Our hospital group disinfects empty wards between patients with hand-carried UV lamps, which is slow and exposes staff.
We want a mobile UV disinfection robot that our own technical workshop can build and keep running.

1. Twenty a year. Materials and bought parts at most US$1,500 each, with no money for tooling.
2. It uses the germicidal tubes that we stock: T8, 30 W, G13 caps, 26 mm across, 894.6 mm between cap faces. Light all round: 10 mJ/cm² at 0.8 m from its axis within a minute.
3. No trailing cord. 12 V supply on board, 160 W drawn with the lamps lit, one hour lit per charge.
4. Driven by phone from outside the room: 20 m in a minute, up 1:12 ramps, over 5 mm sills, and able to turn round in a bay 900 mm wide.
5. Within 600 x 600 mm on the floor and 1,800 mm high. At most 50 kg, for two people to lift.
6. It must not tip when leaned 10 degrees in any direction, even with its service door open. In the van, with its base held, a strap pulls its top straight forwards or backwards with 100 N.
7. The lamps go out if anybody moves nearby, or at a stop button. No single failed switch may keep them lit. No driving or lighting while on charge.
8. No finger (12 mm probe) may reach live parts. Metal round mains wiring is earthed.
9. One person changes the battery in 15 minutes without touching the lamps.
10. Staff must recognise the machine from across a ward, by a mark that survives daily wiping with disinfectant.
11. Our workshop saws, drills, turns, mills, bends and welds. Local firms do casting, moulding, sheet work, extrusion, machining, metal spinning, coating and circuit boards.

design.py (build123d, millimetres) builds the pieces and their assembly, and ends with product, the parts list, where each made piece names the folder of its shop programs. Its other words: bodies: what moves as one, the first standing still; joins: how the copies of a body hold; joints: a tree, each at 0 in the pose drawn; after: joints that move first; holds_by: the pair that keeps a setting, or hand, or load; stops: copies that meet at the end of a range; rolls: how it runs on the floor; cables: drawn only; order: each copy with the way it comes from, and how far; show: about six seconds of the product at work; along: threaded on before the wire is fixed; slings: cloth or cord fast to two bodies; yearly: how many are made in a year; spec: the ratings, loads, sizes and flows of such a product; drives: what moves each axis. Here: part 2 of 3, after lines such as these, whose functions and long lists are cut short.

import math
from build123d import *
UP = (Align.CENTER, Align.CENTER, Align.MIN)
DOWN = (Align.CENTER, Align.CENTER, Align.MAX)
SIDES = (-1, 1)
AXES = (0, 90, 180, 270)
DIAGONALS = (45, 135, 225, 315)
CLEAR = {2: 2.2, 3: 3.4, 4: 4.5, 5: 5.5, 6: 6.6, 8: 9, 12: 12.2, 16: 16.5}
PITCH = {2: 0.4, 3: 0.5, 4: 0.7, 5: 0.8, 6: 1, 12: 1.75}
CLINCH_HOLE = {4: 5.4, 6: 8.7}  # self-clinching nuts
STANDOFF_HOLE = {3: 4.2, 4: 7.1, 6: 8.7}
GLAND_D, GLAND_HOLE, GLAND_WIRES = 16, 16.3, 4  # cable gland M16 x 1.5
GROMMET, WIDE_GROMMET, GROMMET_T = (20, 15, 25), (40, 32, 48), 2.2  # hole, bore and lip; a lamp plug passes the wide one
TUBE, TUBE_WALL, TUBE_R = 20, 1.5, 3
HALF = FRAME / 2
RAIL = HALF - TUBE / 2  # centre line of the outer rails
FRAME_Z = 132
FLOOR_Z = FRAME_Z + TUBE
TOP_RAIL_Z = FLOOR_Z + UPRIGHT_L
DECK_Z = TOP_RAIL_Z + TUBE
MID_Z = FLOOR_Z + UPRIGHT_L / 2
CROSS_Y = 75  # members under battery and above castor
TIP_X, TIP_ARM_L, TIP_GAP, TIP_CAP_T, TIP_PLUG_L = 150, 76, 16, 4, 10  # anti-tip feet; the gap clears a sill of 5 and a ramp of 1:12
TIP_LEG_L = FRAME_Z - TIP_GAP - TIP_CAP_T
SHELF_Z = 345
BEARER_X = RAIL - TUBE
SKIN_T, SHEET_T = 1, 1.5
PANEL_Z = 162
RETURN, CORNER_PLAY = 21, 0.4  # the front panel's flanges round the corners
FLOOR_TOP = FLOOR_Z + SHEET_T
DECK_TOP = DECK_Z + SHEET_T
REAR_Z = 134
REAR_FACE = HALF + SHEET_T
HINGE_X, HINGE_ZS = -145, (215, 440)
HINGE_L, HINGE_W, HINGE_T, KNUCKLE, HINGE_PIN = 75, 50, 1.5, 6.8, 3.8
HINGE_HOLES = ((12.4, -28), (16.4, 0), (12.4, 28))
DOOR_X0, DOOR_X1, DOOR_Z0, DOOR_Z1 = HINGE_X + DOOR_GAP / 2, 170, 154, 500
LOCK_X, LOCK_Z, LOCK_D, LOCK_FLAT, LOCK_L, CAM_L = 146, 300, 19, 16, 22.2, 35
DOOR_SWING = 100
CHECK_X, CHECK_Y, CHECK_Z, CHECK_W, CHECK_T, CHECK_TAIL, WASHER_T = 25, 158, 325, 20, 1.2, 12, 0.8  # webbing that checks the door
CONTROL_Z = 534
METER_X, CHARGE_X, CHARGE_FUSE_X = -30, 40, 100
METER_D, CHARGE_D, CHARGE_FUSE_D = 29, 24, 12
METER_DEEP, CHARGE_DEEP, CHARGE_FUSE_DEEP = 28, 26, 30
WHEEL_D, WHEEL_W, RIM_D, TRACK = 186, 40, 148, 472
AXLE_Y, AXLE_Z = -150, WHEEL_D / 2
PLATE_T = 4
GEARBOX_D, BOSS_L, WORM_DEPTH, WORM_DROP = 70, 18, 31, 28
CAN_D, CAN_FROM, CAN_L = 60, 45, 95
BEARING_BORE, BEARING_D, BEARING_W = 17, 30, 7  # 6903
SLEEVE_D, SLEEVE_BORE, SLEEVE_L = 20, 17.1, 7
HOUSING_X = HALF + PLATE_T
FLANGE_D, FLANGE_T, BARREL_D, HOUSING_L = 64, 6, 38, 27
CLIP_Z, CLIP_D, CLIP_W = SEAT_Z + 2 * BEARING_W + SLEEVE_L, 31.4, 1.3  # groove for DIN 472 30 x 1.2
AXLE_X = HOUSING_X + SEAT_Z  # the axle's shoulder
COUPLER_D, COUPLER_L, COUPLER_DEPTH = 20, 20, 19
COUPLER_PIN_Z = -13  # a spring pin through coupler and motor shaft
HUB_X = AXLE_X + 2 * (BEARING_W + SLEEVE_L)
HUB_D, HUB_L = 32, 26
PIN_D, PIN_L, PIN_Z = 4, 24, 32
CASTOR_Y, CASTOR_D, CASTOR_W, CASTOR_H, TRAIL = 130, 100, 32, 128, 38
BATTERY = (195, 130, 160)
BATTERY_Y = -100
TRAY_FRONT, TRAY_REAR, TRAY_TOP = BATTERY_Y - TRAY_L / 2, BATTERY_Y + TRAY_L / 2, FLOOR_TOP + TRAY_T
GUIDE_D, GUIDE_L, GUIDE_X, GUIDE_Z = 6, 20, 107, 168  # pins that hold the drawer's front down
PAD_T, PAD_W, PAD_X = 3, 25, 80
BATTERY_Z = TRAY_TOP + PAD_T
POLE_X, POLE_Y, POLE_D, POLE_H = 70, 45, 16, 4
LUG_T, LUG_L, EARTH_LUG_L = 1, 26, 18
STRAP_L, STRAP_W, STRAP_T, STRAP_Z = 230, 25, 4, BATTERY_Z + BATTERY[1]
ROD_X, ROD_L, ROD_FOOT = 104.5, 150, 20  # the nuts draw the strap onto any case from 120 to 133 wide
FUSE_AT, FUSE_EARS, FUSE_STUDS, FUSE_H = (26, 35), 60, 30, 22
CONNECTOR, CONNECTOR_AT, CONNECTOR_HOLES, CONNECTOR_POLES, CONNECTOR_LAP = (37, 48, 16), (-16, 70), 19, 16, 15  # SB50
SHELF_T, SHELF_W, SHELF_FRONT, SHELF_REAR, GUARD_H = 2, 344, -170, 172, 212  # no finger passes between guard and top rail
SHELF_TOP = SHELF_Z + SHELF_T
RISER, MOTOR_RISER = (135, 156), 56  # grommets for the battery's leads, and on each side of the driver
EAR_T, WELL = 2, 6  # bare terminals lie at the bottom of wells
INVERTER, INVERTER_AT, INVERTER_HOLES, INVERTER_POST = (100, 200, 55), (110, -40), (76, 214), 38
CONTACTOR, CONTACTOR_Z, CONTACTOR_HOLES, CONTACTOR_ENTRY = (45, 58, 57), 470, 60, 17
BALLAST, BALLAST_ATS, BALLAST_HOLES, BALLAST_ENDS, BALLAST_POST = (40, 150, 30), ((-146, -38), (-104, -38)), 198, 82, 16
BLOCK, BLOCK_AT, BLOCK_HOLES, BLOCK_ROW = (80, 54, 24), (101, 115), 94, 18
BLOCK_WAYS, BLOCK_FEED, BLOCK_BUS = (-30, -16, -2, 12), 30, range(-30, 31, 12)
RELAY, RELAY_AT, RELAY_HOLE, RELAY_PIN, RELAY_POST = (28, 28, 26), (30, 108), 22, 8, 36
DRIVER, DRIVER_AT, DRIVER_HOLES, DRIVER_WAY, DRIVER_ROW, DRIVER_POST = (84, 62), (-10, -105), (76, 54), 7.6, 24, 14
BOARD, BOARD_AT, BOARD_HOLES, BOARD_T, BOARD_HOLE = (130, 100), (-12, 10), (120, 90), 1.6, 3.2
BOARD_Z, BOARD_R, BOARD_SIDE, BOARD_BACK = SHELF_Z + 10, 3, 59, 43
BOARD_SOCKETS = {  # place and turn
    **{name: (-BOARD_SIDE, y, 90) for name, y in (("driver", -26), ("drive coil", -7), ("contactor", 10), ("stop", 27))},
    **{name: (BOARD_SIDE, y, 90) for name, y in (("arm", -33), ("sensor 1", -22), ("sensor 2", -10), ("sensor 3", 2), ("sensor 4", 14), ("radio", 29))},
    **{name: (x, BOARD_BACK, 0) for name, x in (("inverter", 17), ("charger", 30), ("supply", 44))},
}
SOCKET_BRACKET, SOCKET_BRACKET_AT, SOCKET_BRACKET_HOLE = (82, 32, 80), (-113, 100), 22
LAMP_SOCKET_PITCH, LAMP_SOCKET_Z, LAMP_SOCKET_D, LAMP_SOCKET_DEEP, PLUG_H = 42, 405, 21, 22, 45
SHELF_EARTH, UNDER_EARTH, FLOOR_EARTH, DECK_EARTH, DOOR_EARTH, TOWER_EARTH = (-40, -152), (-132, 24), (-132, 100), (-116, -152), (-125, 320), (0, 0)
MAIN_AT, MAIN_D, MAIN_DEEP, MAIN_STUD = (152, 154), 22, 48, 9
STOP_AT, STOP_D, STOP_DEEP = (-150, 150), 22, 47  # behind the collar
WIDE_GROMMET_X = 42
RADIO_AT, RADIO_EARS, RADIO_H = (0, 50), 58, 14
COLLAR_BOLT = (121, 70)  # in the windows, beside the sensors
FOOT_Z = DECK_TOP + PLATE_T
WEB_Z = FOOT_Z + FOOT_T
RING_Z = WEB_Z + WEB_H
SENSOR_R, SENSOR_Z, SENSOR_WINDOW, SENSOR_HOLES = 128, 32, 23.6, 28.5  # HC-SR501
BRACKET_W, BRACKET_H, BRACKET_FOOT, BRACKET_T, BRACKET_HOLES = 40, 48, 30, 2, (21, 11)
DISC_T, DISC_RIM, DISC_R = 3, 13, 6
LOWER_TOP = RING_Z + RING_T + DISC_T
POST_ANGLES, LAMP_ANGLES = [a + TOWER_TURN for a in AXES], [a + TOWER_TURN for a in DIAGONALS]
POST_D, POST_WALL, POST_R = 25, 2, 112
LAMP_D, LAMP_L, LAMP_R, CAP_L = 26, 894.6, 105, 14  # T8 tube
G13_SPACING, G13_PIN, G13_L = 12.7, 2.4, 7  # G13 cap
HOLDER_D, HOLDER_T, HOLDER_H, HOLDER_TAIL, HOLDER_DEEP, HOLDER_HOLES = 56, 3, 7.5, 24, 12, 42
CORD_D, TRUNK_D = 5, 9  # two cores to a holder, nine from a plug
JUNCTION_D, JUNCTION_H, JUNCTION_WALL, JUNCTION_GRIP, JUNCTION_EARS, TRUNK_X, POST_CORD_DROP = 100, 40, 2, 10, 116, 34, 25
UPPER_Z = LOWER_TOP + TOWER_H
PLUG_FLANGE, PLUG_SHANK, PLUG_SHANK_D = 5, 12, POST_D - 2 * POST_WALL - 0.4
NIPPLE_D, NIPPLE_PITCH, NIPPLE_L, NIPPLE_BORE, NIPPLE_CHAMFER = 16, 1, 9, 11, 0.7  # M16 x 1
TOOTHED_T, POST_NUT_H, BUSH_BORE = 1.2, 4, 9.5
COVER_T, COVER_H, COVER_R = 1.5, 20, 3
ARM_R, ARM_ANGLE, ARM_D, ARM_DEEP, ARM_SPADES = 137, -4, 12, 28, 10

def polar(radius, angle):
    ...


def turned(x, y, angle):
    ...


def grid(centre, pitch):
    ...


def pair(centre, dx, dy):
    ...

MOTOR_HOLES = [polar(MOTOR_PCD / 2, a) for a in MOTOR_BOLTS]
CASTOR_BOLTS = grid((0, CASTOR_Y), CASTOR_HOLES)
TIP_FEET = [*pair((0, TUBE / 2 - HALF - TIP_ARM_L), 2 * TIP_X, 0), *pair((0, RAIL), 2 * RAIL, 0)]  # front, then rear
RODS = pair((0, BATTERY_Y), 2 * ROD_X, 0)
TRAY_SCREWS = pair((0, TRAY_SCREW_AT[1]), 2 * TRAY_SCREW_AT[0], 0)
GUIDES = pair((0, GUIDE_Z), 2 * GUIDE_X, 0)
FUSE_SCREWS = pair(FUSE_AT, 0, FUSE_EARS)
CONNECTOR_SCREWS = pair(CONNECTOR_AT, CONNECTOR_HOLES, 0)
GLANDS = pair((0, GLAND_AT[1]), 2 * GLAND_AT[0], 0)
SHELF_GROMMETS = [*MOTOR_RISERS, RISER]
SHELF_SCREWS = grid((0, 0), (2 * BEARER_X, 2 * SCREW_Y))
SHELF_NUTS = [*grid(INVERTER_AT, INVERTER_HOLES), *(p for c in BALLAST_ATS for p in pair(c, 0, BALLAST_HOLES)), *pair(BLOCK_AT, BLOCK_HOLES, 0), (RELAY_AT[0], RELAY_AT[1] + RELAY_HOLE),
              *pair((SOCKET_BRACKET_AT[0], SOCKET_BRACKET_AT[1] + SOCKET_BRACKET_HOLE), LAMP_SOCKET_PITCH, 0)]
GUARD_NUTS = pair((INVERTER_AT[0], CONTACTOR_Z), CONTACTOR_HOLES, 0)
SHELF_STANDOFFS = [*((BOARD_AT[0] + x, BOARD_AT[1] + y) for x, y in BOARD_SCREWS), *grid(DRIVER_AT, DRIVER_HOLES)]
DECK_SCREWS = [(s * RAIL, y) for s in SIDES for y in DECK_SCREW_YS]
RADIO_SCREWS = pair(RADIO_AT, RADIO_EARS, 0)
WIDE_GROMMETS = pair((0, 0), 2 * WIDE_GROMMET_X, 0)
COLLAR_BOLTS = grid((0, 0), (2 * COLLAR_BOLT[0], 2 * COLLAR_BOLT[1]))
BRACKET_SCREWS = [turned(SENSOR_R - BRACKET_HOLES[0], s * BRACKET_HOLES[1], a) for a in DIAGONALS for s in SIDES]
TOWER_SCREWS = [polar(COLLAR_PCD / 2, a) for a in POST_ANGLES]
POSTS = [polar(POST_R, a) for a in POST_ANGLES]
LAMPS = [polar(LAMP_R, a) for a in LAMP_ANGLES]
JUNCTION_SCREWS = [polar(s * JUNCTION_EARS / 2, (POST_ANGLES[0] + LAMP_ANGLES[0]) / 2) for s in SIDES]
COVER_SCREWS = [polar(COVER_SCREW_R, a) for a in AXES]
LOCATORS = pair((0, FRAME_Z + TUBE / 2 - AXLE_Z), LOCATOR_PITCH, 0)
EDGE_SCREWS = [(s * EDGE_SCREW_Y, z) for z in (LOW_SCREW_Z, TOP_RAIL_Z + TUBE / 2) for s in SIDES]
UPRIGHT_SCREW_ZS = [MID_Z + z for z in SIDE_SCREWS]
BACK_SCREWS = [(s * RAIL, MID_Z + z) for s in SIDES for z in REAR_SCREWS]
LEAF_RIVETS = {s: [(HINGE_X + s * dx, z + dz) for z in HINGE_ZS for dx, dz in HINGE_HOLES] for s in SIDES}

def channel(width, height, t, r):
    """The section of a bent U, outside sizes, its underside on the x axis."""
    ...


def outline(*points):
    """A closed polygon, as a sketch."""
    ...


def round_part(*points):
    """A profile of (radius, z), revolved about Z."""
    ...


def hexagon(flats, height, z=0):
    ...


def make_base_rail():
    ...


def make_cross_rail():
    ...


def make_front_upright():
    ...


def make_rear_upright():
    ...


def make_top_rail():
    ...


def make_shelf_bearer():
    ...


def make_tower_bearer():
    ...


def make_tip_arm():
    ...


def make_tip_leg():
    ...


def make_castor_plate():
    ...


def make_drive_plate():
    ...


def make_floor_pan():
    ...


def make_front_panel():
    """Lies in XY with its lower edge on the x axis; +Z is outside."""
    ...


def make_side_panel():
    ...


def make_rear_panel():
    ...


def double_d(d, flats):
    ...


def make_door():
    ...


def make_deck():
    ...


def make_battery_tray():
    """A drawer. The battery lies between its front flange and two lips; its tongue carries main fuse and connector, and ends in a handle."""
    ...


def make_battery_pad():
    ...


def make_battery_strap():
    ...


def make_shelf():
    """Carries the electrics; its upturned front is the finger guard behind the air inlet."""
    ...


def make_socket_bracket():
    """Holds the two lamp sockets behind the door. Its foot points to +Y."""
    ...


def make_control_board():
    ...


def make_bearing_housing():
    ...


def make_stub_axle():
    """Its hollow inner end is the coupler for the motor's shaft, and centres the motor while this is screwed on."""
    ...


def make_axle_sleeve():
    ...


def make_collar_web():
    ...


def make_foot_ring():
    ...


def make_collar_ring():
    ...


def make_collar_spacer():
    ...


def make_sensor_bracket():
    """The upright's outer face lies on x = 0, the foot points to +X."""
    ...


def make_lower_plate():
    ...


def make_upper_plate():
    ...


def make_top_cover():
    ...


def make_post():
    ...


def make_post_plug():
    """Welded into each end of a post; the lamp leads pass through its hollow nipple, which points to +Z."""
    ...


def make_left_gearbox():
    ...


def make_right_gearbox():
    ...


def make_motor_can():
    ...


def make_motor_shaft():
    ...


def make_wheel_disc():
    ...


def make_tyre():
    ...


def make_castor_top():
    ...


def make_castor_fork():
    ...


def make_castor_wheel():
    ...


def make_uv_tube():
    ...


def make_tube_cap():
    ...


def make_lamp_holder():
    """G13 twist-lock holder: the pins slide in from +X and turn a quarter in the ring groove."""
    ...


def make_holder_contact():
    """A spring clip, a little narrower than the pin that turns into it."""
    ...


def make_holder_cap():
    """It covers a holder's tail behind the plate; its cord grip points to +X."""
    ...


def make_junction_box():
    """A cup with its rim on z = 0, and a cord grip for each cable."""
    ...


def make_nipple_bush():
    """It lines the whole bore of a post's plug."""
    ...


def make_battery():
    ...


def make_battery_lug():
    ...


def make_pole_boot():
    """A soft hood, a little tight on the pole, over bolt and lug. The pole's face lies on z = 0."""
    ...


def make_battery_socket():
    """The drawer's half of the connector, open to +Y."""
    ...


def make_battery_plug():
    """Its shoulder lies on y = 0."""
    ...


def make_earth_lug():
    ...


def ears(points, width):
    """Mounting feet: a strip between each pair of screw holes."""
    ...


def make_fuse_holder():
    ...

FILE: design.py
def make_inverter():
    w, length, h = INVERTER
    with BuildPart() as inverter:
        Box(w, length, h, align=UP)
        fillet(inverter.edges().filter_by(Axis.Y).group_by(Axis.Z)[-1], 6)
        with Locations((0, 0, h)):  # cooling ribs
            with GridLocations(10, 0, 8, 1):
                Box(5, length, 4, align=DOWN, mode=Mode.SUBTRACT)
        add(ears(grid((0, 0), INVERTER_HOLES), 16))
        Box(44, length + 40, INVERTER_POST - 6, align=UP)  # terminal boxes: 230 V and earth at -Y, 12 V and the remote input at +Y
        with Locations(*[(x, -length / 2 - 11) for x in (-14, 0)], *[(x, length / 2 + 11) for x in (-12, 12)]):
            Cylinder(5, INVERTER_POST, align=UP)
    return inverter.part


def make_contactor():
    width, length, height = CONTACTOR
    with BuildPart() as contactor:
        Box(width, length, height - 12, align=UP)  # shrouded terminals at both ends
        Box(width, length - 22, height, align=UP)
        add(ears(pair((0, 0), CONTACTOR_HOLES, 0), 12))
    return contactor.part


def make_ballast():
    with BuildPart() as ballast:
        Box(*BALLAST, align=UP)
        chamfer(ballast.edges().filter_by(Axis.Y).group_by(Axis.Z)[-1], 2)
        add(ears(pair((0, 0), 0, BALLAST_HOLES), 16))
        Box(BALLAST[0] - 6, 2 * BALLAST_ENDS + 14, BALLAST_POST, align=UP)  # push-in terminals at both ends
    return ballast.part


def make_fuse_block():
    width, length, height = BLOCK
    with BuildPart() as block:
        Box(width, length, height + WELL, align=UP)
        fillet(block.edges().filter_by(Axis.Z), 4)
        add(ears(pair((0, 0), BLOCK_HOLES, 0), 12))
        Box(width - 8, 22, height + WELL + 5, align=UP)  # lid over the blade fuses
        with Locations(*[(x, -BLOCK_ROW, height) for x in (*BLOCK_WAYS, BLOCK_FEED)], *[(x, BLOCK_ROW, height) for x in BLOCK_BUS]):  # plus row and minus bus
            Cylinder(3.5, WELL, align=UP, mode=Mode.SUBTRACT)
    return block.part


def make_relay():
    with BuildPart() as relay:
        Box(*RELAY, align=UP)
        fillet(relay.edges().filter_by(Axis.Z), 2)
        add(ears([(0, 0), (0, RELAY_HOLE)], 14))
        with PolarLocations(RELAY_PIN, 4):
            Box(3, 7, RELAY_POST, align=UP)  # spades with their receptacles
    return relay.part


def make_motor_driver():
    with BuildPart() as driver:
        Box(*DRIVER, BOARD_T, align=UP)
        with Locations(*grid((0, 0), DRIVER_HOLES)):
            Hole(BOARD_HOLE / 2)
        with Locations((0, DRIVER_ROW)):  # terminal block
            Box(6 * DRIVER_WAY, 11, DRIVER_POST, align=UP)
        with Locations((0, -DRIVER_ROW)):  # signal socket
            Box(15, 6, DRIVER_POST - 4, align=UP)
        with Locations(*pair((0, 6), 12, 0)):  # capacitors
            Cylinder(5, DRIVER_POST, align=UP)
        with Locations(*pair((0, -2), 48, 0)):  # two bridges of four transistors
            with GridLocations(9, 13, 2, 2):
                Box(6.5, 9, 4, align=UP)
    return driver.part


def make_radio():
    with BuildPart() as radio:
        Box(44, 22, RADIO_H, align=UP)
        fillet(radio.edges().filter_by(Axis.Z), 3)
        add(ears(pair((0, 0), RADIO_EARS, 0), 12))
    return radio.part


def make_sensor_board():
    """The face that carries the lens lies on z = 0."""
    with BuildPart() as board:
        Box(33, 24, 1.2, align=DOWN)
        with Locations(*pair((0, 0), SENSOR_HOLES, 0)):
            Hole(CLEAR[2] / 2)
        with Locations(*pair((0, 6), 14, 0)):  # capacitors
            Cylinder(2.5, 8, align=DOWN)
        with Locations((0, -8)):  # three-pole plug
            Box(9, 4.5, 10, align=DOWN)
    return board.part


def make_sensor_lens():
    with BuildPart() as lens:
        Box(23, 23, 3.5, align=UP)
        with Locations((0, 0, 3.5)):
            Sphere(11, arc_size1=0, align=UP)
    return lens.part


def panel_body(d, deep, bezel_d, bezel_h):
    """A round unit for one panel hole: bezel above z = 0, threaded body below."""
    with BuildPart() as unit:
        Cylinder(bezel_d / 2, bezel_h, align=UP)
        chamfer(unit.edges().group_by(Axis.Z)[-1], 1)
        Cylinder(d / 2, deep, align=DOWN)
    return unit.part


def ring_nut(d, flats, height):
    with BuildPart() as nut:
        add(hexagon(flats, height))
        Hole(d / 2)
    return nut.part


def make_voltmeter():
    with BuildPart() as meter:
        add(panel_body(METER_D, METER_DEEP, 37, 5))
        with Locations((0, 0, 5)):  # display window
            Box(22, 11, 1, align=DOWN, mode=Mode.SUBTRACT)
    return meter.part


def make_charge_socket():
    with BuildPart() as socket:
        add(panel_body(CHARGE_D, CHARGE_DEEP, 31, 3))
        with BuildSketch(Plane.XY.offset(3)):  # XLR: a ring for the plug's shell, three contacts
            Circle(9.7)
            Circle(7.9, mode=Mode.SUBTRACT)
            with PolarLocations(4, 3, 180, 270):
                Circle(1.25)
        extrude(amount=-14, mode=Mode.SUBTRACT)
    return socket.part


def make_charge_fuse():
    with BuildPart() as holder:
        add(panel_body(CHARGE_FUSE_D, CHARGE_FUSE_DEEP, 15, 7))
        with Locations((0, 0, 7)):  # slot of the fuse's cap
            Box(9, 1.5, 1.5, align=DOWN, mode=Mode.SUBTRACT)
    return holder.part


def make_stop_body():
    with BuildPart() as body:
        add(panel_body(STOP_D, 13, 29.5, 11))
        with Locations((0, 0, 5)):
            Cylinder(9.15, 6, align=UP, mode=Mode.SUBTRACT)
    return body.part


def make_stop_head():
    with BuildPart() as head:
        with Locations((0, 0, 20)):
            Cylinder(20, 19, align=UP)
        fillet(head.edges().group_by(Axis.Z)[-1], 9.5)
        with Locations((0, 0, 10)):
            Cylinder(9, 10, align=UP)
    return head.part


def make_stop_contacts():
    with BuildPart() as contacts:
        with Locations((0, 0, -13)):
            Box(29.5, 29.5, 6, align=DOWN)
            Box(20, 38, STOP_DEEP - 13, align=DOWN)  # two contact blocks side by side
    return contacts.part


def make_main_switch():
    """Its shoulder bears under the deck, on z = 0."""
    with BuildPart() as switch:
        Cylinder(18, MAIN_DEEP - 14, align=DOWN)
        with Locations(*pair((0, 0), 2 * MAIN_STUD, 0)):
            Cylinder(5, MAIN_DEEP, align=DOWN)
        Cylinder(MAIN_D / 2, 16, align=UP)
        Cylinder(5.1, 16, align=UP, mode=Mode.SUBTRACT)
        Cylinder(7.2, 3.2, align=UP, mode=Mode.SUBTRACT)  # bayonet: the key comes out only when off
        Box(14.4, 3.4, 16, align=UP, mode=Mode.SUBTRACT)
    return switch.part


def make_main_switch_cap():
    with BuildPart() as cap:
        Cylinder(19, 14, align=UP)
        fillet(cap.edges().group_by(Axis.Z)[-1], 6)
        Hole(MAIN_D / 2)
    return cap.part


def make_main_switch_key():
    with BuildPart() as key:
        Cylinder(5, 24, align=UP)
        Box(3, 13.5, 3, align=UP)
        with BuildSketch(Plane.YZ):
            with Locations((0, 30)):
                RectangleRounded(30, 20, 6)
        extrude(amount=3.5, both=True)
    return key.part


def make_arm_switch():
    """Its case bears under the plate, on z = 0."""
    with BuildPart() as switch:
        Box(29, 17.5, ARM_DEEP - 8, align=DOWN)
        with Locations(*pair((0, 0), ARM_SPADES, 0)):
            Box(0.8, 6.3, ARM_DEEP, align=DOWN)
        Cylinder(ARM_D / 2, 12, align=UP)
        with Locations((0, 0, 3)):
            Cylinder(4.35, 9, align=UP, mode=Mode.SUBTRACT)
    return switch.part


def make_arm_lever():
    with BuildPart() as lever:
        Sphere(4.3)
        Cone(2, 3, 19, align=UP)
        with Locations((0, 0, 19)):
            Sphere(3)
    return lever.part


def make_lamp_socket():
    with BuildPart() as socket:
        add(panel_body(LAMP_SOCKET_D, LAMP_SOCKET_DEEP, 29, 3))
        Cylinder(11, 14, align=UP)
    return socket.part


def make_lamp_plug():
    return round_part((11, 4), (14, 4), (14, 18), (12, 19), (12, 34), (9, PLUG_H), (0, PLUG_H), (0, 14), (11, 14))


def make_cable_gland():
    """Done up on its two wires; the panel's outer face lies on z = 0."""
    with BuildPart() as gland:
        add(round_part((0, -7), (GLAND_D / 2, -7), (GLAND_D / 2, 0), (9.5, 0), (9.5, 1), (8, 1), (8, 6.5), (9, 6.5), (9, 18), (6, 23), (0, 23)))
        add([hexagon(19, 4.5, 1), hexagon(19, 8, 6.5)])
        with Locations(*pair((0, 0), 0, GLAND_WIRES)):
            Hole(1.5)
    return gland.part


def grommet(t, hole, bore, lip):
    with BuildPart() as ring:
        with Locations((0, 0, -GROMMET_T), (0, 0, t)):
            Cylinder(lip / 2, GROMMET_T, align=UP)
        fillet(ring.edges().filter_by(GeomType.CIRCLE), 0.8)
        Cylinder(hole / 2, t, align=UP)
        Hole(bore / 2)
    return ring.part


def make_cable_bush():
    """It fills a wide grommet. Slits let in the lamp cable, toward -X, and the arming switch's leads."""
    r, low, high, x = WIDE_GROMMET[1] / 2, -GROMMET_T, SHEET_T + GROMMET_T, WIDE_GROMMET_X - TRUNK_X
    with BuildPart() as part:
        add(round_part((0, low - 2), (r + 2, low - 2), (r + 2, low), (r, low), (r, high), (r + 2, high), (r + 2, high + 2), (0, high + 2)))
        with Locations((-x, 0)):
            Hole(TRUNK_D / 2)
            Box(r, 0.5, 4 * r, align=(Align.MAX, Align.CENTER, Align.CENTER), mode=Mode.SUBTRACT)
        with Locations((x, 0)):
            Box(2, 6, 4 * r, mode=Mode.SUBTRACT)
            Box(r, 0.5, 4 * r, align=(Align.MIN, Align.CENTER, Align.CENTER), mode=Mode.SUBTRACT)
    return part.part


# Bought: door fittings

def hinge_leaf(side, knuckles):
    pitch, plate = HINGE_L / 5, (HINGE_W - KNUCKLE) / 2 - 0.2
    with BuildPart() as leaf:
        with Locations((side * (HINGE_W - plate) / 2, 0)):
            Box(plate, HINGE_L, HINGE_T, align=UP)
        for k in knuckles:
            with Locations((side * (KNUCKLE / 4 + 0.1), k * pitch)):
                Box(KNUCKLE / 2 + 0.2, pitch - 0.15, HINGE_T, align=UP)
            with Locations(Location((0, k * pitch, KNUCKLE / 2), (90, 0, 0))):
                Cylinder(KNUCKLE / 2, pitch - 0.15)
        with Locations(*[(side * x, y) for x, y in HINGE_HOLES]):
            Hole(2.2)
        with Locations(Location((0, 0, KNUCKLE / 2), (90, 0, 0))):  # the pin is tight in the fixed leaf
            if 0 in knuckles:
                Cylinder(HINGE_PIN / 2, HINGE_L - 1)
            else:
                Cylinder(HINGE_PIN / 2 + 0.03, HINGE_L, mode=Mode.SUBTRACT)
    return leaf.part


def make_check_strap():
    """It hangs in a loop between shelf and shut door, and is taut when the door has swung out. Its origin is on the shelf's stud."""
    t, axis = CHECK_T, REAR_FACE + KNUCKLE / 2
    x, y = turned(CHECK_X - HINGE_X, HALF - axis, DOOR_SWING)
    taut = math.dist((HINGE_X + x, axis + y, CHECK_Z), (CHECK_X, CHECK_Y, SHELF_TOP))
    edge, door, eye = SHELF_REAR + 1 - CHECK_Y, HALF - CHECK_Y, CHECK_Z - SHELF_TOP
    bight = (door - edge) / 2
    bottom = (eye - taut + edge + math.pi * bight) / 2 - bight
    with BuildPart() as strap:
        with BuildSketch(Plane.YZ):
            with Locations((edge + bight, bottom)):
                add(channel(2 * bight, eye + CHECK_TAIL - bottom, t, bight - t - 1))
            add(outline((-CHECK_TAIL, 0), (edge, 0), (edge, eye), (edge + t, eye), (edge + t, 0), (edge, t), (-CHECK_TAIL, t)))
        extrude(amount=CHECK_W / 2, both=True)
        with Locations((0, 0, 0), Location((0, door, eye), (90, 0, 0))):
            Cylinder(CLEAR[4] / 2, 3 * t, mode=Mode.SUBTRACT)
    return strap.part


def make_lock_barrel():
    with BuildPart() as barrel:
        extrude(double_d(LOCK_D, LOCK_FLAT), LOCK_L, dir=(0, 0, -1))
        Cylinder(11.5, 2.5, align=UP)
        chamfer(barrel.edges().group_by(Axis.Z)[-1], 1)
        Hole(6.55)
    return barrel.part


def make_lock_plug():
    with BuildPart() as plug:
        with Locations((0, 0, 2.5)):
            Cylinder(6.5, LOCK_L + 2.6, align=DOWN)
            Box(2.3, 7.8, 16, align=DOWN, mode=Mode.SUBTRACT)  # keyway
        with Locations((0, 0, -LOCK_L - 0.1)):  # square for the cam
            Box(7, 7, 2, align=DOWN)
    return plug.part


def make_lock_cam():
    """It points to -X."""
    with BuildPart() as cam:
        with BuildSketch(Plane.XY.offset(-LOCK_L - 0.1)):
            with Locations((8 - (CAM_L + 8) / 2, 0)):
                RectangleRounded(CAM_L + 8, 16, 5)
            Rectangle(7, 7, mode=Mode.SUBTRACT)
        extrude(amount=-2)
        add(hexagon(11, 3.5, -LOCK_L - 5.6))  # head of the screw that holds it on the plug
    return cam.part


# Bought: standard parts

def make_tip_cap():
    """It plugs the end of a frame tube; its head points to -Z."""
    inside = TUBE - 2 * TUBE_WALL
    with BuildPart() as cap:
        with BuildSketch():
            RectangleRounded(TUBE, TUBE, TUBE_R)
        extrude(amount=-TIP_CAP_T)
        with BuildSketch():
            RectangleRounded(inside, inside, TUBE_R - TUBE_WALL)
        extrude(amount=TIP_PLUG_L)
    return cap.part


def shank(d, length):
    tip = min(0.12 * d, 0.6)
    return round_part((0, 0), (d / 2, 0), (d / 2, tip - length), (d / 2 - tip, -length), (0, -length))


def cap_screw(d, length, head_d, key):
    with BuildPart() as screw:
        Cylinder(head_d / 2, d, align=UP)
        chamfer(screw.edges().group_by(Axis.Z)[-1], 0.08 * d)
        add(hexagon(key, d, 0.45 * d), mode=Mode.SUBTRACT)
        add(shank(d, length))
    return screw.part


def button_screw(d, length, head_d, head_h, key):
    with BuildPart() as screw:
        add(round_part((0, 0), (head_d / 2, 0), (head_d / 2, 0.15 * head_h), (0.45 * head_d, 0.4 * head_h), (0.22 * head_d, head_h), (0, head_h)))
        add(hexagon(key, head_h, 0.4 * head_h), mode=Mode.SUBTRACT)
        add(shank(d, length))
    return screw.part


def pan_screw(d, length, head_d, head_h, pointed=False):
    with BuildPart() as screw:
        Cylinder(head_d / 2, head_h, align=UP)
        fillet(screw.edges().group_by(Axis.Z)[-1], 0.5 * head_h)
        with Locations((0, 0, head_h)):  # cross recess
            for turn in (0, 90):
                Box(0.55 * head_d, 0.13 * head_d, 0.55 * head_h, rotation=(0, 0, turn), align=DOWN, mode=Mode.SUBTRACT)
        add(round_part((0, 0), (d / 2, 0), (d / 2, 0.8 * d - length), (0.1 * d, -length), (0, -length)) if pointed else shank(d, length))
    return screw.part


def hex_bolt(d, length, flats, head_h):
    with BuildPart() as bolt:
        add([hexagon(flats, head_h), shank(d, length)])
    return bolt.part


def lock_nut(d, flats, metal, height):
    with BuildPart() as nut:
        add(hexagon(flats, metal))
        with Locations((0, 0, metal)):
            Cone(0.47 * flats, 0.4 * flats, height - metal, align=UP)
        Hole(d / 2)
    return nut.part


def bush(bore, outside, height):
    with BuildPart() as part:
        Cylinder(outside / 2, height, align=UP)
        Hole(bore / 2)
    return part.part


def rivet(grip):
    """A blind rivet of 4 mm as set, its head on z = 0."""
    return round_part((0, 0.5), (1.2, 0.5), (1.2, 1.7), (2.7, 1.4), (4.2, 0.6), (4.2, 0), (2, 0), (2, -grip), (2.6, -grip), (2.9, -grip - 1.6), (2.1, -grip - 4), (0, -grip - 5))


def make_rivet_nut():
    """M6, as set in a wall of 1.5."""
    return round_part((3.6, 1.5), (6.5, 1.5), (6.5, 0), (4.5, 0), (4.5, -TUBE_WALL), (6, -TUBE_WALL), (6, -3.2), (4.45, -3.2), (4.45, -11), (3, -11), (3, -4.5), (3.6, -4.5))


def clinch_nut(d, outside, height):
    return round_part((d / 2, -0.9), (CLINCH_HOLE[d] / 2, -0.9), (CLINCH_HOLE[d] / 2, 0), (outside / 2, 0), (outside / 2, height), (d / 2, height))


def clinch_stud(d, length, tip):
    return round_part((0, 0), (d / 2, 0), (d / 2, length - tip), (d / 2 - tip, length), (0, length))


def make_guide_pin():
    with BuildPart() as pin:
        Cylinder(GUIDE_D / 2, GUIDE_L, align=UP)
        chamfer(pin.edges().filter_by(GeomType.CIRCLE), 0.6)
    return pin.part


def make_toothed_washer():
    with BuildPart() as washer:  # its teeth are pressed flat
        add(bush(17, 26, TOOTHED_T))
        with PolarLocations(8.5, 12):
            Box(3, 2, TOOTHED_T, align=UP, mode=Mode.SUBTRACT)
    return washer.part


def make_bearing_inner():
    with BuildPart() as ring:
        add(bush(BEARING_BORE, 21.2, BEARING_W))
        chamfer(ring.edges().filter_by(GeomType.CIRCLE).group_by(SortBy.RADIUS)[0], 0.3)
    return ring.part


def make_bearing_outer():
    with BuildPart() as ring:
        add(bush(21.6, BEARING_D, BEARING_W))
        chamfer(ring.edges().filter_by(GeomType.CIRCLE).group_by(SortBy.RADIUS)[-1], 0.3)
    return ring.part


def make_circlip():
    with BuildPart() as clip:
        with BuildSketch():
            Circle(CLIP_D / 2)
            with Locations((0, -0.6)):
                Circle(CLIP_D / 2 - 2.4, mode=Mode.SUBTRACT)
            with Locations(*pair((0, -12.4), 9.6, 0)):  # lugs for the pliers
                Circle(2.3)
                Circle(1, mode=Mode.SUBTRACT)
            Rectangle(5.5, CLIP_D, align=(Align.CENTER, Align.MAX), mode=Mode.SUBTRACT)
        extrude(amount=1.2)
    return clip.part


def spring_pin(length):
    with BuildPart() as pin:
        Cylinder(PIN_D / 2, length)
        chamfer(pin.edges().filter_by(GeomType.CIRCLE), 0.4)
        Hole(PIN_D / 2 - 0.8)
        Box(0.5, PIN_D, length, align=(Align.CENTER, Align.MIN, Align.CENTER), mode=Mode.SUBTRACT)
    return pin.part


# Places

def at(x, y, z, z_dir=(0, 0, 1), x_dir=None):
    return Plane((x, y, z), x_dir=x_dir or ((0, 1, 0) if z_dir[0] else (1, 0, 0)), z_dir=z_dir).location


def on_axle(side, x):
    """Z outward along the axle, Y up."""
    return at(side * x, AXLE_Y, AXLE_Z, (side, 0, 0), (0, side, 0))


def rearward(x, y, z):
    """Z toward the back, Y up."""
    return at(x, y, z, (0, 1, 0), (-1, 0, 0))


def on_back(x, z, depth=0):
    """Z out of the rear face."""
    return rearward(x, REAR_FACE - depth, z)


def round_tower(turn, radius, z, over=False):
    """X away from the tower's axis."""
    return Rot(0, 0, turn) * Location((radius, 0, z), (180 * over, 0, 0))


UNDER = (0, 0, -1)
TIP_CAPS = [*(Pos(x, y, TIP_GAP + TIP_CAP_T) for x, y in TIP_FEET), *(at(s * TIP_X, -HALF - TIP_ARM_L, FRAME_Z + TUBE / 2, (0, 1, 0)) for s in SIDES)]
LAMP_Z = LOWER_TOP + HOLDER_H
BATTERY_PLACE = rearward(0, BATTERY_Y - BATTERY[2] / 2, BATTERY_Z + BATTERY[1] / 2)
POLES = [BATTERY_PLACE * Location((-s * POLE_X, POLE_Y, BATTERY[2] + POLE_H), (0, 0, 180)) for s in SIDES]  # minus and plus, Y down
CONTACTOR_PLACE = rearward(INVERTER_AT[0], SHELF_FRONT + SHELF_T, CONTACTOR_Z)
UNIT_SEATS = [*(Pos(x, y, SHELF_TOP) for x, y in SHELF_NUTS), *(rearward(x, SHELF_FRONT + SHELF_T, z) for x, z in GUARD_NUTS)]
LAMP_SOCKETS = [rearward(x, y + EAR_T, LAMP_SOCKET_Z) for x, y in pair(SOCKET_BRACKET_AT, LAMP_SOCKET_PITCH, 0)]
NIPPLES = [round_tower(a, POST_R, z, over) for z, over in ((LOWER_TOP, True), (UPPER_Z, False)) for a in POST_ANGLES]
CAP_TURNS = (180, math.degrees(math.atan2(polar(POST_R, DIAGONALS[0])[1], polar(POST_R, DIAGONALS[0])[0] - LAMP_R)))  # toward the junction box, and toward the post
ARM_PLACE = round_tower(ARM_ANGLE, ARM_R, LOWER_TOP - DISC_T) * Rot(0, 0, 90)
ARM_PIVOT = ARM_PLACE * Pos(0, 0, 8)
SENSOR_PLACES = [Rot(0, 0, a) * at(SENSOR_R - BRACKET_T, 0, WEB_Z + SENSOR_Z, (1, 0, 0)) for a in DIAGONALS]
EARTHS = [  # the stud's flush head, the sheet that it stands in, and the turn of each lug on it
    (at(*SHELF_EARTH, SHELF_Z), SHELF_T, (-90, 90)),
    (at(*UNDER_EARTH, SHELF_TOP, UNDER), SHELF_T, (180,)),
    (at(*FLOOR_EARTH, FLOOR_Z), SHEET_T, (180, 0)),
    (at(*DECK_EARTH, DECK_TOP, UNDER), SHEET_T, (-90,)),
    (at(DOOR_EARTH[0], REAR_FACE, DOOR_EARTH[1], (0, -1, 0)), SHEET_T, (180,)),
    (at(*TOWER_EARTH, LOWER_TOP, UNDER), DISC_T, (90, -90 - POST_ANGLES[1], -90)),
    (at(*TOWER_EARTH, UPPER_Z), DISC_T, (POST_ANGLES[1] - 90,)),
]
EARTH_SEATS = [place * Location((0, 0, t + k * LUG_T), (0, 0, turn)) for place, t, turns in EARTHS for k, turn in enumerate(turns)]
CHECK_STUDS = [(at(CHECK_X, CHECK_Y, SHELF_Z), SHELF_T), (at(CHECK_X, REAR_FACE, CHECK_Z, (0, -1, 0)), SHEET_T)]

if __name__ == "__main__":
    base_rail, cross_rail, front_upright, rear_upright = make_base_rail(), make_cross_rail(), make_front_upright(), make_rear_upright()
    top_rail, shelf_bearer, tower_bearer, drive_plate = make_top_rail(), make_shelf_bearer(), make_tower_bearer(), make_drive_plate()
    side_panel, housing, axle, sleeve = make_side_panel(), make_bearing_housing(), make_stub_axle(), make_axle_sleeve()
    web, spacer, bracket, post, post_plug = make_collar_web(), make_collar_spacer(), make_sensor_bracket(), make_post(), make_post_plug()
    can, shaft, disc, tyre, inner, outer = make_motor_can(), make_motor_shaft(), make_wheel_disc(), make_tyre(), make_bearing_inner(), make_bearing_outer()
    circlip, uv_tube, tube_cap, holder, contact, holder_cap = make_circlip(), make_uv_tube(), make_tube_cap(), make_lamp_holder(), make_holder_contact(), make_holder_cap()
    drive_pin, coupler_pin, pad, boot = spring_pin(PIN_L), spring_pin(COUPLER_D), make_battery_pad(), make_pole_boot()
    ballast, sensor_board, sensor_lens = make_ballast(), make_sensor_board(), make_sensor_lens()
    lamp_socket, lamp_plug, socket_nut = make_lamp_socket(), make_lamp_plug(), ring_nut(LAMP_SOCKET_D, 27, 5)
    battery_lug, earth_lug, rivet_nut, clinch_m4, clinch_m6 = make_battery_lug(), make_earth_lug(), make_rivet_nut(), clinch_nut(4, 7.9, 2), clinch_nut(6, 11, 4)
    stud, long_stud, guide_pin, rod = clinch_stud(4, 12, 0.5), clinch_stud(3, 25, 0.4), make_guide_pin(), shank(6, ROD_L)
    fixed_leaf, door_leaf = hinge_leaf(1, (-2, 0, 2)), hinge_leaf(-1, (-1, 1))
    gland, gland_nut, shelf_grommet, wide_grommet = make_cable_gland(), ring_nut(GLAND_D, 22, 5), grommet(SHELF_T, *GROMMET), grommet(SHEET_T, *WIDE_GROMMET)
    locator, hinge_rivet = rivet(PLATE_T + TUBE_WALL), rivet(SHEET_T + HINGE_T)
    m6x20, m6x12, m5x8 = cap_screw(6, 20, 10, 5), cap_screw(6, 12, 10, 5), button_screw(5, 8, 9.5, 2.75, 3)
    m4x8, m4x6, m3x6, m2x4 = button_screw(4, 8, 7.6, 2.2, 2.5), button_screw(4, 6, 7.6, 2.2, 2.5), pan_screw(3, 6, 5.6, 2.4), pan_screw(2, 4, 4, 1.6)
    m8x20, pole_bolt, tapping = hex_bolt(8, 20, 13, 5.3), hex_bolt(6, 10, 10, 4), pan_screw(4.2, 9.5, 8, 3.5, pointed=True)
    nut_m12, nut_m8, nut_m6, nut_m4, nut_m3 = lock_nut(12, 18, 10.8, 14.4), lock_nut(8, 13, 6.8, 9.2), lock_nut(6, 10, 5.2, 7), lock_nut(4, 7, 3.2, 5), lock_nut(3, 5.5, 2.4, 4)
    post_nut, toothed_washer, nipple_bush = ring_nut(NIPPLE_D, 22, POST_NUT_H), make_toothed_washer(), make_nipple_bush()
    wheel_washer, washer_m6, washer_m4 = bush(13, 24, 2.5), bush(6.4, 12, 1.6), bush(4.3, 9, WASHER_T)
    board_standoff, cover_standoff, rod_foot = bush(3, STANDOFF_HOLE[3], BOARD_Z - SHELF_Z), bush(4, STANDOFF_HOLE[4], COVER_H), bush(6, STANDOFF_HOLE[6], ROD_FOOT)
    tip_arm, tip_leg, tip_cap, cable_bush = make_tip_arm(), make_tip_leg(), make_tip_cap(), make_cable_bush()
    lengthways, crossways = Rot(90, 0, 0), Rot(90, 90, 0)
    base_z, top_z, bearing_xs = FRAME_Z + TUBE / 2, TOP_RAIL_Z + TUBE / 2, (AXLE_X, AXLE_X + BEARING_W + SLEEVE_L)
    tower_ends = ((LOWER_TOP, False), (UPPER_Z, True))

    assembly = Compound(children=[
        *[Location((s * RAIL, 0, base_z), (0, 90 - 90 * s, 0)) * lengthways * base_rail for s in SIDES],  # Base rail
        *[Pos(0, y, z) * crossways * cross_rail for y, z in ((-RAIL, base_z), (-CROSS_Y, base_z), (CROSS_Y, base_z), (RAIL, base_z), (-RAIL, top_z), (RAIL, top_z))],  # Cross rail
        *[Location((s * RAIL, -RAIL, MID_Z), (0, 90 - 90 * s, 0)) * front_upright for s in SIDES],  # Front upright
        *[Location((s * RAIL, RAIL, MID_Z), (0, 90 - 90 * s, 0)) * rear_upright for s in SIDES],  # Rear upright
        *[Location((s * RAIL, 0, top_z), (0, 0, 90 - 90 * s)) * lengthways * top_rail for s in SIDES],  # Top rail
        *[Pos(s * BEARER_X, 0, SHELF_Z - TUBE / 2) * lengthways * shelf_bearer for s in SIDES],  # Shelf bearer
        *[Pos(0, s * COLLAR_BOLT[1], top_z) * crossways * tower_bearer for s in SIDES],  # Tower bearer
        Pos(0, CASTOR_Y, CASTOR_H) * make_castor_plate(),  # Castor plate-1
        *[Pos(s * TIP_X, -HALF - TIP_ARM_L / 2, base_z) * lengthways * tip_arm for s in SIDES],  # Tip arm
        *[Pos(x, y, FRAME_Z - TIP_LEG_L / 2) * tip_leg for x, y in TIP_FEET],  # Tip leg
        *[place * tip_cap for place in TIP_CAPS],  # Tip cap
        *[on_axle(s, HALF) * drive_plate for s in SIDES],  # Drive plate
        *[on_axle(s, HOUSING_X) * Pos(x, y) * locator for s in SIDES for x, y in LOCATORS],  # Locating rivet
        Pos(0, 0, FLOOR_Z) * make_floor_pan(),  # Floor pan-1
        *[Pos(x, y, DECK_Z) * rivet_nut for x, y in COLLAR_BOLTS],  # Rivet nut
        *[at(x, y, FLOOR_Z, UNDER) * clinch_m6 for x, y in TRAY_SCREWS],  # Floor nut
        *[rearward(x, -HALF, z) * guide_pin for x, z in GUIDES],  # Guide pin

        Pos(0, CASTOR_Y, CASTOR_H) * make_castor_top(),  # Castor top-1
        Pos(0, CASTOR_Y, CASTOR_H) * make_castor_fork(),  # Castor fork-1
        Location((TRAIL, CASTOR_Y, CASTOR_D / 2), (90, 0, 0)) * make_castor_wheel(),  # Castor wheel-1
        *[Pos(x, y, FRAME_Z) * m8x20 for x, y in CASTOR_BOLTS],  # Castor bolt
        *[at(x, y, CASTOR_H - 3, UNDER) * nut_m8 for x, y in CASTOR_BOLTS],  # Castor nut

        on_axle(-1, HALF) * make_left_gearbox(),  # Left gearbox-1
        on_axle(1, HALF) * make_right_gearbox(),  # Right gearbox-1
        *[at(s * (HALF - WORM_DEPTH), AXLE_Y + CAN_FROM, AXLE_Z - WORM_DROP, (0, 1, 0)) * can for s in SIDES],  # Motor can
        *[on_axle(s, HALF) * shaft for s in SIDES],  # Motor shaft
        *[on_axle(s, HOUSING_X) * housing for s in SIDES],  # Bearing housing
        *[on_axle(s, HOUSING_X + FLANGE_T) * Pos(x, y) * m6x20 for s in SIDES for x, y in MOTOR_HOLES],  # Motor screw
        *[on_axle(s, x) * inner for s in SIDES for x in bearing_xs],  # Bearing inner
        *[on_axle(s, x) * outer for s in SIDES for x in bearing_xs],  # Bearing outer
        *[on_axle(s, x + BEARING_W) * sleeve for s in SIDES for x in bearing_xs],  # Axle sleeve
        *[on_axle(s, HOUSING_X + CLIP_Z) * circlip for s in SIDES],  # Circlip
        *[on_axle(s, AXLE_X) * axle for s in SIDES],  # Stub axle
        *[on_axle(s, AXLE_X + COUPLER_PIN_Z) * Rot(0, 90, 0) * coupler_pin for s in SIDES],  # Coupler pin
        *[on_axle(s, AXLE_X + PIN_Z) * Rot(90, 0, 90) * drive_pin for s in SIDES],  # Drive pin
        *[on_axle(s, HUB_X) * disc for s in SIDES],  # Wheel disc
        *[on_axle(s, TRACK / 2) * tyre for s in SIDES],  # Tyre
        *[on_axle(s, HUB_X + HUB_L) * wheel_washer for s in SIDES],  # Wheel washer
        *[on_axle(s, HUB_X + HUB_L + 2.5) * nut_m12 for s in SIDES],  # Wheel nut

        Pos(0, 0, FLOOR_TOP) * make_battery_tray(),  # Battery tray-1
        *[Pos(x, y, TRAY_TOP) * m6x12 for x, y in TRAY_SCREWS],  # Tray screw
        *[Pos(s * PAD_X, BATTERY_Y, TRAY_TOP) * pad for s in SIDES],  # Battery pad
        BATTERY_PLACE * make_battery(),  # Battery-1
        Pos(0, BATTERY_Y, STRAP_Z) * make_battery_strap(),  # Battery strap-1
        *[Pos(x, y, FLOOR_TOP) * rod_foot for x, y in RODS],  # Rod standoff
        *[Pos(x, y, FLOOR_TOP + 1 + ROD_L) * rod for x, y in RODS],  # Strap rod
        *[Pos(x, y, STRAP_Z + STRAP_T) * washer_m6 for x, y in RODS],  # Strap washer
        *[Pos(x, y, STRAP_Z + STRAP_T + 1.6) * nut_m6 for x, y in RODS],  # Strap nut
        *[pole * battery_lug for pole in POLES],  # Battery lug
        *[pole * Pos(0, 0, LUG_T) * pole_bolt for pole in POLES],  # Pole bolt
        POLES[0] * boot,  # Minus boot-1
        POLES[1] * boot,  # Plus boot-1
        Pos(*FUSE_AT, TRAY_TOP) * make_fuse_holder(),  # Main fuse-1
        *[Pos(x, y, FLOOR_TOP) * stud for x, y in FUSE_SCREWS],  # Fuse stud
        *[Pos(x, y, TRAY_TOP + EAR_T) * nut_m4 for x, y in FUSE_SCREWS],  # Fuse nut
        Pos(*CONNECTOR_AT, TRAY_TOP) * make_battery_socket(),  # Battery socket-1
        Pos(CONNECTOR_AT[0], CONNECTOR_AT[1] + CONNECTOR[1] / 2, TRAY_TOP) * make_battery_plug(),  # Battery plug-1
        *[Pos(x, y, FLOOR_TOP) * long_stud for x, y in CONNECTOR_SCREWS],  # Connector stud
        *[Pos(x, y, TRAY_TOP + CONNECTOR[2]) * nut_m3 for x, y in CONNECTOR_SCREWS],  # Connector nut
        *[at(x, y, FLOOR_Z, UNDER) * gland for x, y in GLANDS],  # Cable gland
        *[Pos(x, y, FLOOR_TOP) * gland_nut for x, y in GLANDS],  # Gland nut

        Pos(0, 0, SHELF_Z) * make_shelf(),  # Shelf-1
        *[seat * Location((0, 0, -SHELF_T), (180, 0, 0)) * clinch_m4 for seat in UNIT_SEATS],  # Clinch nut

        *[Pos(x, y, SHELF_Z) * board_standoff for x, y in SHELF_STANDOFFS],  # Board standoff
        *[Pos(x, y, SHELF_Z) * shelf_grommet for x, y in SHELF_GROMMETS],  # Shelf grommet
        Pos(*INVERTER_AT, SHELF_TOP) * make_inverter(),  # Inverter-1
        CONTACTOR_PLACE * make_contactor(),  # Contactor-1
        *[Pos(x, y, SHELF_TOP) * ballast for x, y in BALLAST_ATS],  # Ballast
        Pos(*BLOCK_AT, SHELF_TOP) * make_fuse_block(),  # Fuse block-1
        Pos(*RELAY_AT, SHELF_TOP) * make_relay(),  # Relay-1
        Pos(*SOCKET_BRACKET_AT, SHELF_TOP) * make_socket_bracket(),  # Socket bracket-1
        *[place * lamp_socket for place in LAMP_SOCKETS],  # Lamp socket
        *[place * Pos(0, 0, -EAR_T - 5) * socket_nut for place in LAMP_SOCKETS],  # Lamp socket nut
        *[place * lamp_plug for place in LAMP_SOCKETS],  # Lamp plug
        *[seat * Pos(0, 0, EAR_T) * m4x6 for seat in UNIT_SEATS],  # Unit screw
        Pos(*BOARD_AT, BOARD_Z) * make_control_board(),  # Control board-1
        Pos(*DRIVER_AT, BOARD_Z) * make_motor_driver(),  # Motor driver-1
        *[Pos(x, y, BOARD_Z + BOARD_T) * m3x6 for x, y in SHELF_STANDOFFS],  # Board screw
        *[Pos(x, y, SHELF_TOP) * tapping for x, y in SHELF_SCREWS],  # Shelf screw
        *[place * stud for place, _, _ in EARTHS],  # Earth stud
        *[place * earth_lug for place in EARTH_SEATS],  # Earth lug
        *[place * Pos(0, 0, t + len(turns) * LUG_T) * nut_m4 for place, t, turns in EARTHS],  # Earth nut

        *[at(s * HALF, 0, PANEL_Z, (s, 0, 0), (0, s, 0)) * side_panel for s in SIDES],  # Side panel
        at(0, -HALF, PANEL_Z, (0, -1, 0)) * make_front_panel(),  # Front panel-1
        *[at(s * (HALF + SKIN_T), y, z, (s, 0, 0)) * tapping for s in SIDES for y, z in (*EDGE_SCREWS, *((RAIL, z) for z in UPRIGHT_SCREW_ZS))],  # Side screw
        *[at(s * (HALF + 2 * SKIN_T + CORNER_PLAY), -RAIL, z, (s, 0, 0)) * tapping for s in SIDES for z in UPRIGHT_SCREW_ZS],  # Corner screw
        at(0, REAR_FACE, REAR_Z, (0, -1, 0)) * make_rear_panel(),  # Rear panel-1
        at(0, REAR_FACE, DOOR_Z0, (0, -1, 0)) * make_door(),  # Door-1
        *[on_back(x, z) * tapping for x, z in BACK_SCREWS],  # Rear screw
        *[on_back(HINGE_X, z) * fixed_leaf for z in HINGE_ZS],  # Fixed leaf
        *[on_back(HINGE_X, z) * door_leaf for z in HINGE_ZS],  # Door leaf
        *[on_back(x, z, -HINGE_T) * hinge_rivet for s in SIDES for x, z in LEAF_RIVETS[s]],  # Hinge rivet
        Pos(CHECK_X, CHECK_Y, SHELF_TOP) * make_check_strap(),  # Check strap-1
        *[place * stud for place, _ in CHECK_STUDS],  # Check stud
        *[place * Pos(0, 0, t + CHECK_T) * washer_m4 for place, t in CHECK_STUDS],  # Check washer
        *[place * Pos(0, 0, t + CHECK_T + WASHER_T) * nut_m4 for place, t in CHECK_STUDS],  # Check nut
        on_back(LOCK_X, LOCK_Z) * make_lock_barrel(),  # Lock barrel-1
        on_back(LOCK_X, LOCK_Z) * make_lock_plug(),  # Lock plug-1
        on_back(LOCK_X, LOCK_Z) * make_lock_cam(),  # Lock cam-1
        on_back(LOCK_X, LOCK_Z, SHEET_T + 3) * ring_nut(LOCK_D, 22, 3),  # Lock nut-1
        on_back(METER_X, CONTROL_Z) * make_voltmeter(),  # Voltmeter-1
        on_back(METER_X, CONTROL_Z, SHEET_T + 6) * ring_nut(METER_D, 36, 6),  # Voltmeter nut-1
        on_back(CHARGE_X, CONTROL_Z) * make_charge_socket(),  # Charge socket-1
        on_back(CHARGE_X, CONTROL_Z, SHEET_T + 5) * ring_nut(CHARGE_D, 30, 5),  # Charge socket nut-1
        on_back(CHARGE_FUSE_X, CONTROL_Z) * make_charge_fuse(),  # Charge fuse-1
        on_back(CHARGE_FUSE_X, CONTROL_Z, SHEET_T + 3) * ring_nut(CHARGE_FUSE_D, 16, 3),  # Charge fuse nut-1

        Pos(0, 0, DECK_Z) * make_deck(),  # Deck-1
        *[Pos(x, y, DECK_TOP) * tapping for x, y in DECK_SCREWS],  # Deck screw
        Pos(0, 0, DECK_Z) * grommet(SHEET_T, *GROMMET),  # Deck grommet-1
        *[Pos(x, y, DECK_Z) * wide_grommet for x, y in WIDE_GROMMETS],  # Tower grommet
        *[Location((s * WIDE_GROMMET_X, 0, DECK_Z), (0, 0, 90 - 90 * s)) * cable_bush for s in SIDES],  # Cable bush
        Pos(*MAIN_AT, DECK_Z) * make_main_switch(),  # Main switch-1
        Pos(*MAIN_AT, DECK_TOP) * make_main_switch_cap(),  # Main switch cap-1
        Pos(*MAIN_AT, DECK_Z) * make_main_switch_key(),  # Main switch key-1
        Pos(*STOP_AT, DECK_TOP) * make_stop_body(),  # Stop button body-1
        Pos(*STOP_AT, DECK_TOP) * make_stop_head(),  # Stop button head-1
        Pos(*STOP_AT, DECK_TOP) * make_stop_contacts(),  # Stop button contacts-1
        Pos(*STOP_AT, DECK_Z - 6) * ring_nut(STOP_D, 27, 6),  # Stop button nut-1
        Pos(*RADIO_AT, DECK_TOP) * make_radio(),  # Radio-1
        *[Pos(x, y, DECK_TOP + EAR_T) * tapping for x, y in RADIO_SCREWS],  # Radio screw

        *[Pos(x, y, DECK_TOP) * spacer for x, y in COLLAR_BOLTS],  # Collar spacer
        Pos(0, 0, FOOT_Z) * make_foot_ring(),  # Foot ring-1
        *[round_tower(a, 0, WEB_Z) * web for a in AXES],  # Collar web
        Pos(0, 0, RING_Z) * make_collar_ring(),  # Collar ring-1
        *[Pos(x, y, WEB_Z) * m6x20 for x, y in COLLAR_BOLTS],  # Collar screw
        *[round_tower(a, SENSOR_R, WEB_Z) * Rot(0, 0, 180) * bracket for a in DIAGONALS],  # Sensor bracket
        *[place * sensor_board for place in SENSOR_PLACES],  # Motion sensor
        *[place * sensor_lens for place in SENSOR_PLACES],  # Sensor lens
        *[place * Location((s * SENSOR_HOLES / 2, 0, -1.2), (180, 0, 0)) * m2x4 for place in SENSOR_PLACES for s in SIDES],  # Sensor screw
        *[Pos(x, y, WEB_Z + BRACKET_T) * m3x6 for x, y in BRACKET_SCREWS],  # Bracket screw

        Pos(0, 0, LOWER_TOP) * make_lower_plate(),  # Lower plate-1
        *[Pos(x, y, LOWER_TOP) * m5x8 for x, y in TOWER_SCREWS],  # Tower screw
        ARM_PLACE * make_arm_switch(),  # Arming switch-1
        ARM_PLACE * Pos(0, 0, DISC_T) * ring_nut(ARM_D, 14, 2.5),  # Arming switch nut-1
        ARM_PIVOT * Rot(0, 13, 0) * make_arm_lever(),  # Arming lever-1
        *[Pos(x, y, LOWER_TOP + PLUG_FLANGE) * post for x, y in POSTS],  # Post
        *[place * post_plug for place in NIPPLES],  # Post plug
        *[place * Pos(0, 0, DISC_T) * toothed_washer for place in NIPPLES],  # Post washer
        *[place * Pos(0, 0, DISC_T + TOOTHED_T) * post_nut for place in NIPPLES],  # Post nut
        *[place * Pos(0, 0, NIPPLE_L) * nipple_bush for place in NIPPLES],  # Post bush
        Pos(0, 0, LOWER_TOP - DISC_T) * make_junction_box(),  # Junction box-1
        *[at(x, y, LOWER_TOP - 2 * DISC_T, UNDER) * m3x6 for x, y in JUNCTION_SCREWS],  # Junction screw
        Pos(0, 0, UPPER_Z) * make_upper_plate(),  # Upper plate-1
        *[round_tower(a, LAMP_R, z, over) * holder for z, over in tower_ends for a in LAMP_ANGLES],  # Lamp holder
        *[round_tower(a, LAMP_R, z, over) * Pos(0, s * G13_SPACING / 2) * contact for z, over in tower_ends for a in LAMP_ANGLES for s in SIDES],  # Holder contact
        *[round_tower(a, LAMP_R, z, over) * Pos(0, s * HOLDER_HOLES / 2, HOLDER_T) * m3x6 for z, over in tower_ends for a in LAMP_ANGLES for s in SIDES],  # Holder screw
        *[round_tower(a, LAMP_R, z, over) * Rot(0, 0, CAP_TURNS[over]) * holder_cap for z, over in tower_ends for a in LAMP_ANGLES],  # Holder cap
        *[Pos(x, y, UPPER_Z) * cover_standoff for x, y in COVER_SCREWS],  # Cover standoff
        Pos(0, 0, UPPER_Z + COVER_H + COVER_T) * make_top_cover(),  # Top cover-1
        *[Pos(x, y, UPPER_Z + COVER_H + COVER_T) * m4x8 for x, y in COVER_SCREWS],  # Cover screw
        *[Pos(x, y, LAMP_Z + CAP_L) * uv_tube for x, y in LAMPS],  # UV lamp
        *[round_tower(a, LAMP_R, LAMP_Z + over * LAMP_L, over) * tube_cap for over in (False, True) for a in LAMP_ANGLES],  # Lamp cap
    ])


def copies(name, *numbers):
    return [f"{name}-{n}" for n in numbers]


def all_of(name, count):
    return copies(name, *range(1, count + 1))


def made(name, material, finish, *threads):
    return {name: {"folder": name.lower().replace(" ", "_"), "material": material, "finish": finish, **({"threads": list(threads)} if threads else {})}}


def unit(name, sold_as, material, finish, grams, *threads, **more):
    return {name: {"bought": sold_as, "material": material, "finish": finish, "grams": grams, **({"threads": list(threads)} if threads else {}), **more}}


def thread(d, start, end, at=(0, 0), male=False, pitch=None):
    return {"male": male, "d": d, "pitch": pitch or PITCH[d], "from": [*at, start], "to": [*at, end]}


def put(names, way=None, travel=30, **more):
    return {"put": [names] if isinstance(names, str) else names, **({"from": list(way), "travel": travel} if way else {}), **more}


def group(name, *steps):
    return {"group": name, "steps": list(steps)}


def lead(d, colour, *corners, bend=4, last="chassis"):
    """A cable through these corners, each rounded with a radius of bend diameters, from the chassis to the body last."""
    points = [Vector(c) for c in corners]
    ways = [(b - a).normalized() for a, b in zip(points, points[1:])]
    through = [(points[0], ways[0])]
    for corner, before, after in zip(points[1:], ways, ways[1:]):
        cut = bend * d * math.tan(math.radians(before.get_angle(after) / 2))
        through += [(corner - before * cut, before), (corner + after * cut, after)]
    through.append((points[-1], ways[-1]))
    stations = [["chassis", [round(v, 2) for v in p], [round(v, 3) for v in w]] for p, w in through]
    if last != "chassis":  # it hangs free between its ends
        stations = [*stations[:4], [last, *stations[-2][1:]], [last, *stations[-1][1:]]]
    return {"d": d, "finish": f"{colour} plastic", "through": stations}


def arch(a, height, b, *between):
    """Up or down from a to height, across, and on to b."""
    return a, (*a[:2], height), *((*p, height) for p in between), (*b[:2], height), b


def beside(centre, dx, dy, z):
    return centre[0] + dx, centre[1] + dy, z


def on(place, x, y, z):
    return tuple((place * Pos(x, y, z)).position)


def socket(name, pin=0):
    x, y, turn = BOARD_SOCKETS[name]
    dx, dy = polar(pin, turn)
    return beside(BOARD_AT, x + dx, y + dy, BOARD_Z + BOARD_T)


def fused(way):
    """Way 0 is the feed."""
    return beside(BLOCK_AT, (BLOCK_FEED, *BLOCK_WAYS)[way], -BLOCK_ROW, SHELF_TOP + BLOCK[2])


def minus(k):
    return beside(BLOCK_AT, BLOCK_BUS[k], BLOCK_ROW, SHELF_TOP + BLOCK[2])


def relay_pin(turn):
    return beside(RELAY_AT, *polar(RELAY_PIN, turn), SHELF_TOP + RELAY_POST)


def driver_way(k):
    return beside(DRIVER_AT, (k - 2.5) * DRIVER_WAY, DRIVER_ROW, BOARD_Z + DRIVER_POST)


def inverter_post(x, end, sunk=0):
    return beside(INVERTER_AT, x, end * (INVERTER[1] / 2 + 11), SHELF_TOP + INVERTER_POST - sunk)


def contactor_way(x, end):
    return on(CONTACTOR_PLACE, x, end * CONTACTOR[1] / 2, CONTACTOR_ENTRY)


def ballast_end(k, end, x=0):
    return beside(BALLAST_ATS[k], x, end * (BALLAST_ENDS + 1), SHELF_TOP + BALLAST_POST)


def from_back(x, dz, deep, y, end):
    """From a unit in the rear panel, forward to y, across and down to end."""
    z = CONTROL_Z + dz
    return (x, REAR_FACE - deep, z), (x, y, z), (*end[:2], z), end


def main_stud(side):
    return beside(MAIN_AT, side * MAIN_STUD, 0, DECK_Z - MAIN_DEEP)


def fuse_stud(side):
    return beside(FUSE_AT, 0, side * FUSE_STUDS / 2, TRAY_TOP + FUSE_H)


def connector_lead(side, end):
    """Out of the drawer's half (end -1) or the plug (end 1) of the battery's connector, to where the lead turns up."""
    y = CONNECTOR[1] * (0.5 + end) - CONNECTOR_LAP * (end > 0)
    return [beside(CONNECTOR_AT, side * CONNECTOR_POLES / 2, y + end * reach, TRAY_TOP + CONNECTOR[2] / 2) for reach in (0, 24)]


def to_connector(start, height, side):
    entry, corner = connector_lead(side, -1)
    return *arch(start, height, corner), entry


def from_plug(side, height, top):
    """From the battery's plug up through the shelf."""
    entry, corner = connector_lead(side, 1)
    return entry, *arch(corner, height, beside(RISER, 3 * side, 0, top))


def earth_lead(n, reach=38):
    """Straight out of the barrel of earth lug n."""
    return [on(EARTH_SEATS[n - 1], 0, y, 2.5) for y in (EARTH_LUG_L, reach)]


def post_earth():
    """From the lower plate up the second post, beside the lamp's cord, to the upper plate."""
    way = lambda radius, z: (*polar(radius, POST_ANGLES[1]), z)
    rise, low, high = POST_R - 3, LOWER_TOP - 19, UPPER_Z + 16
    return lead(2.2, "green", *earth_lead(9, 60), way(80, low), way(rise, low), way(rise, high), way(80, high), *earth_lead(11)[::-1])
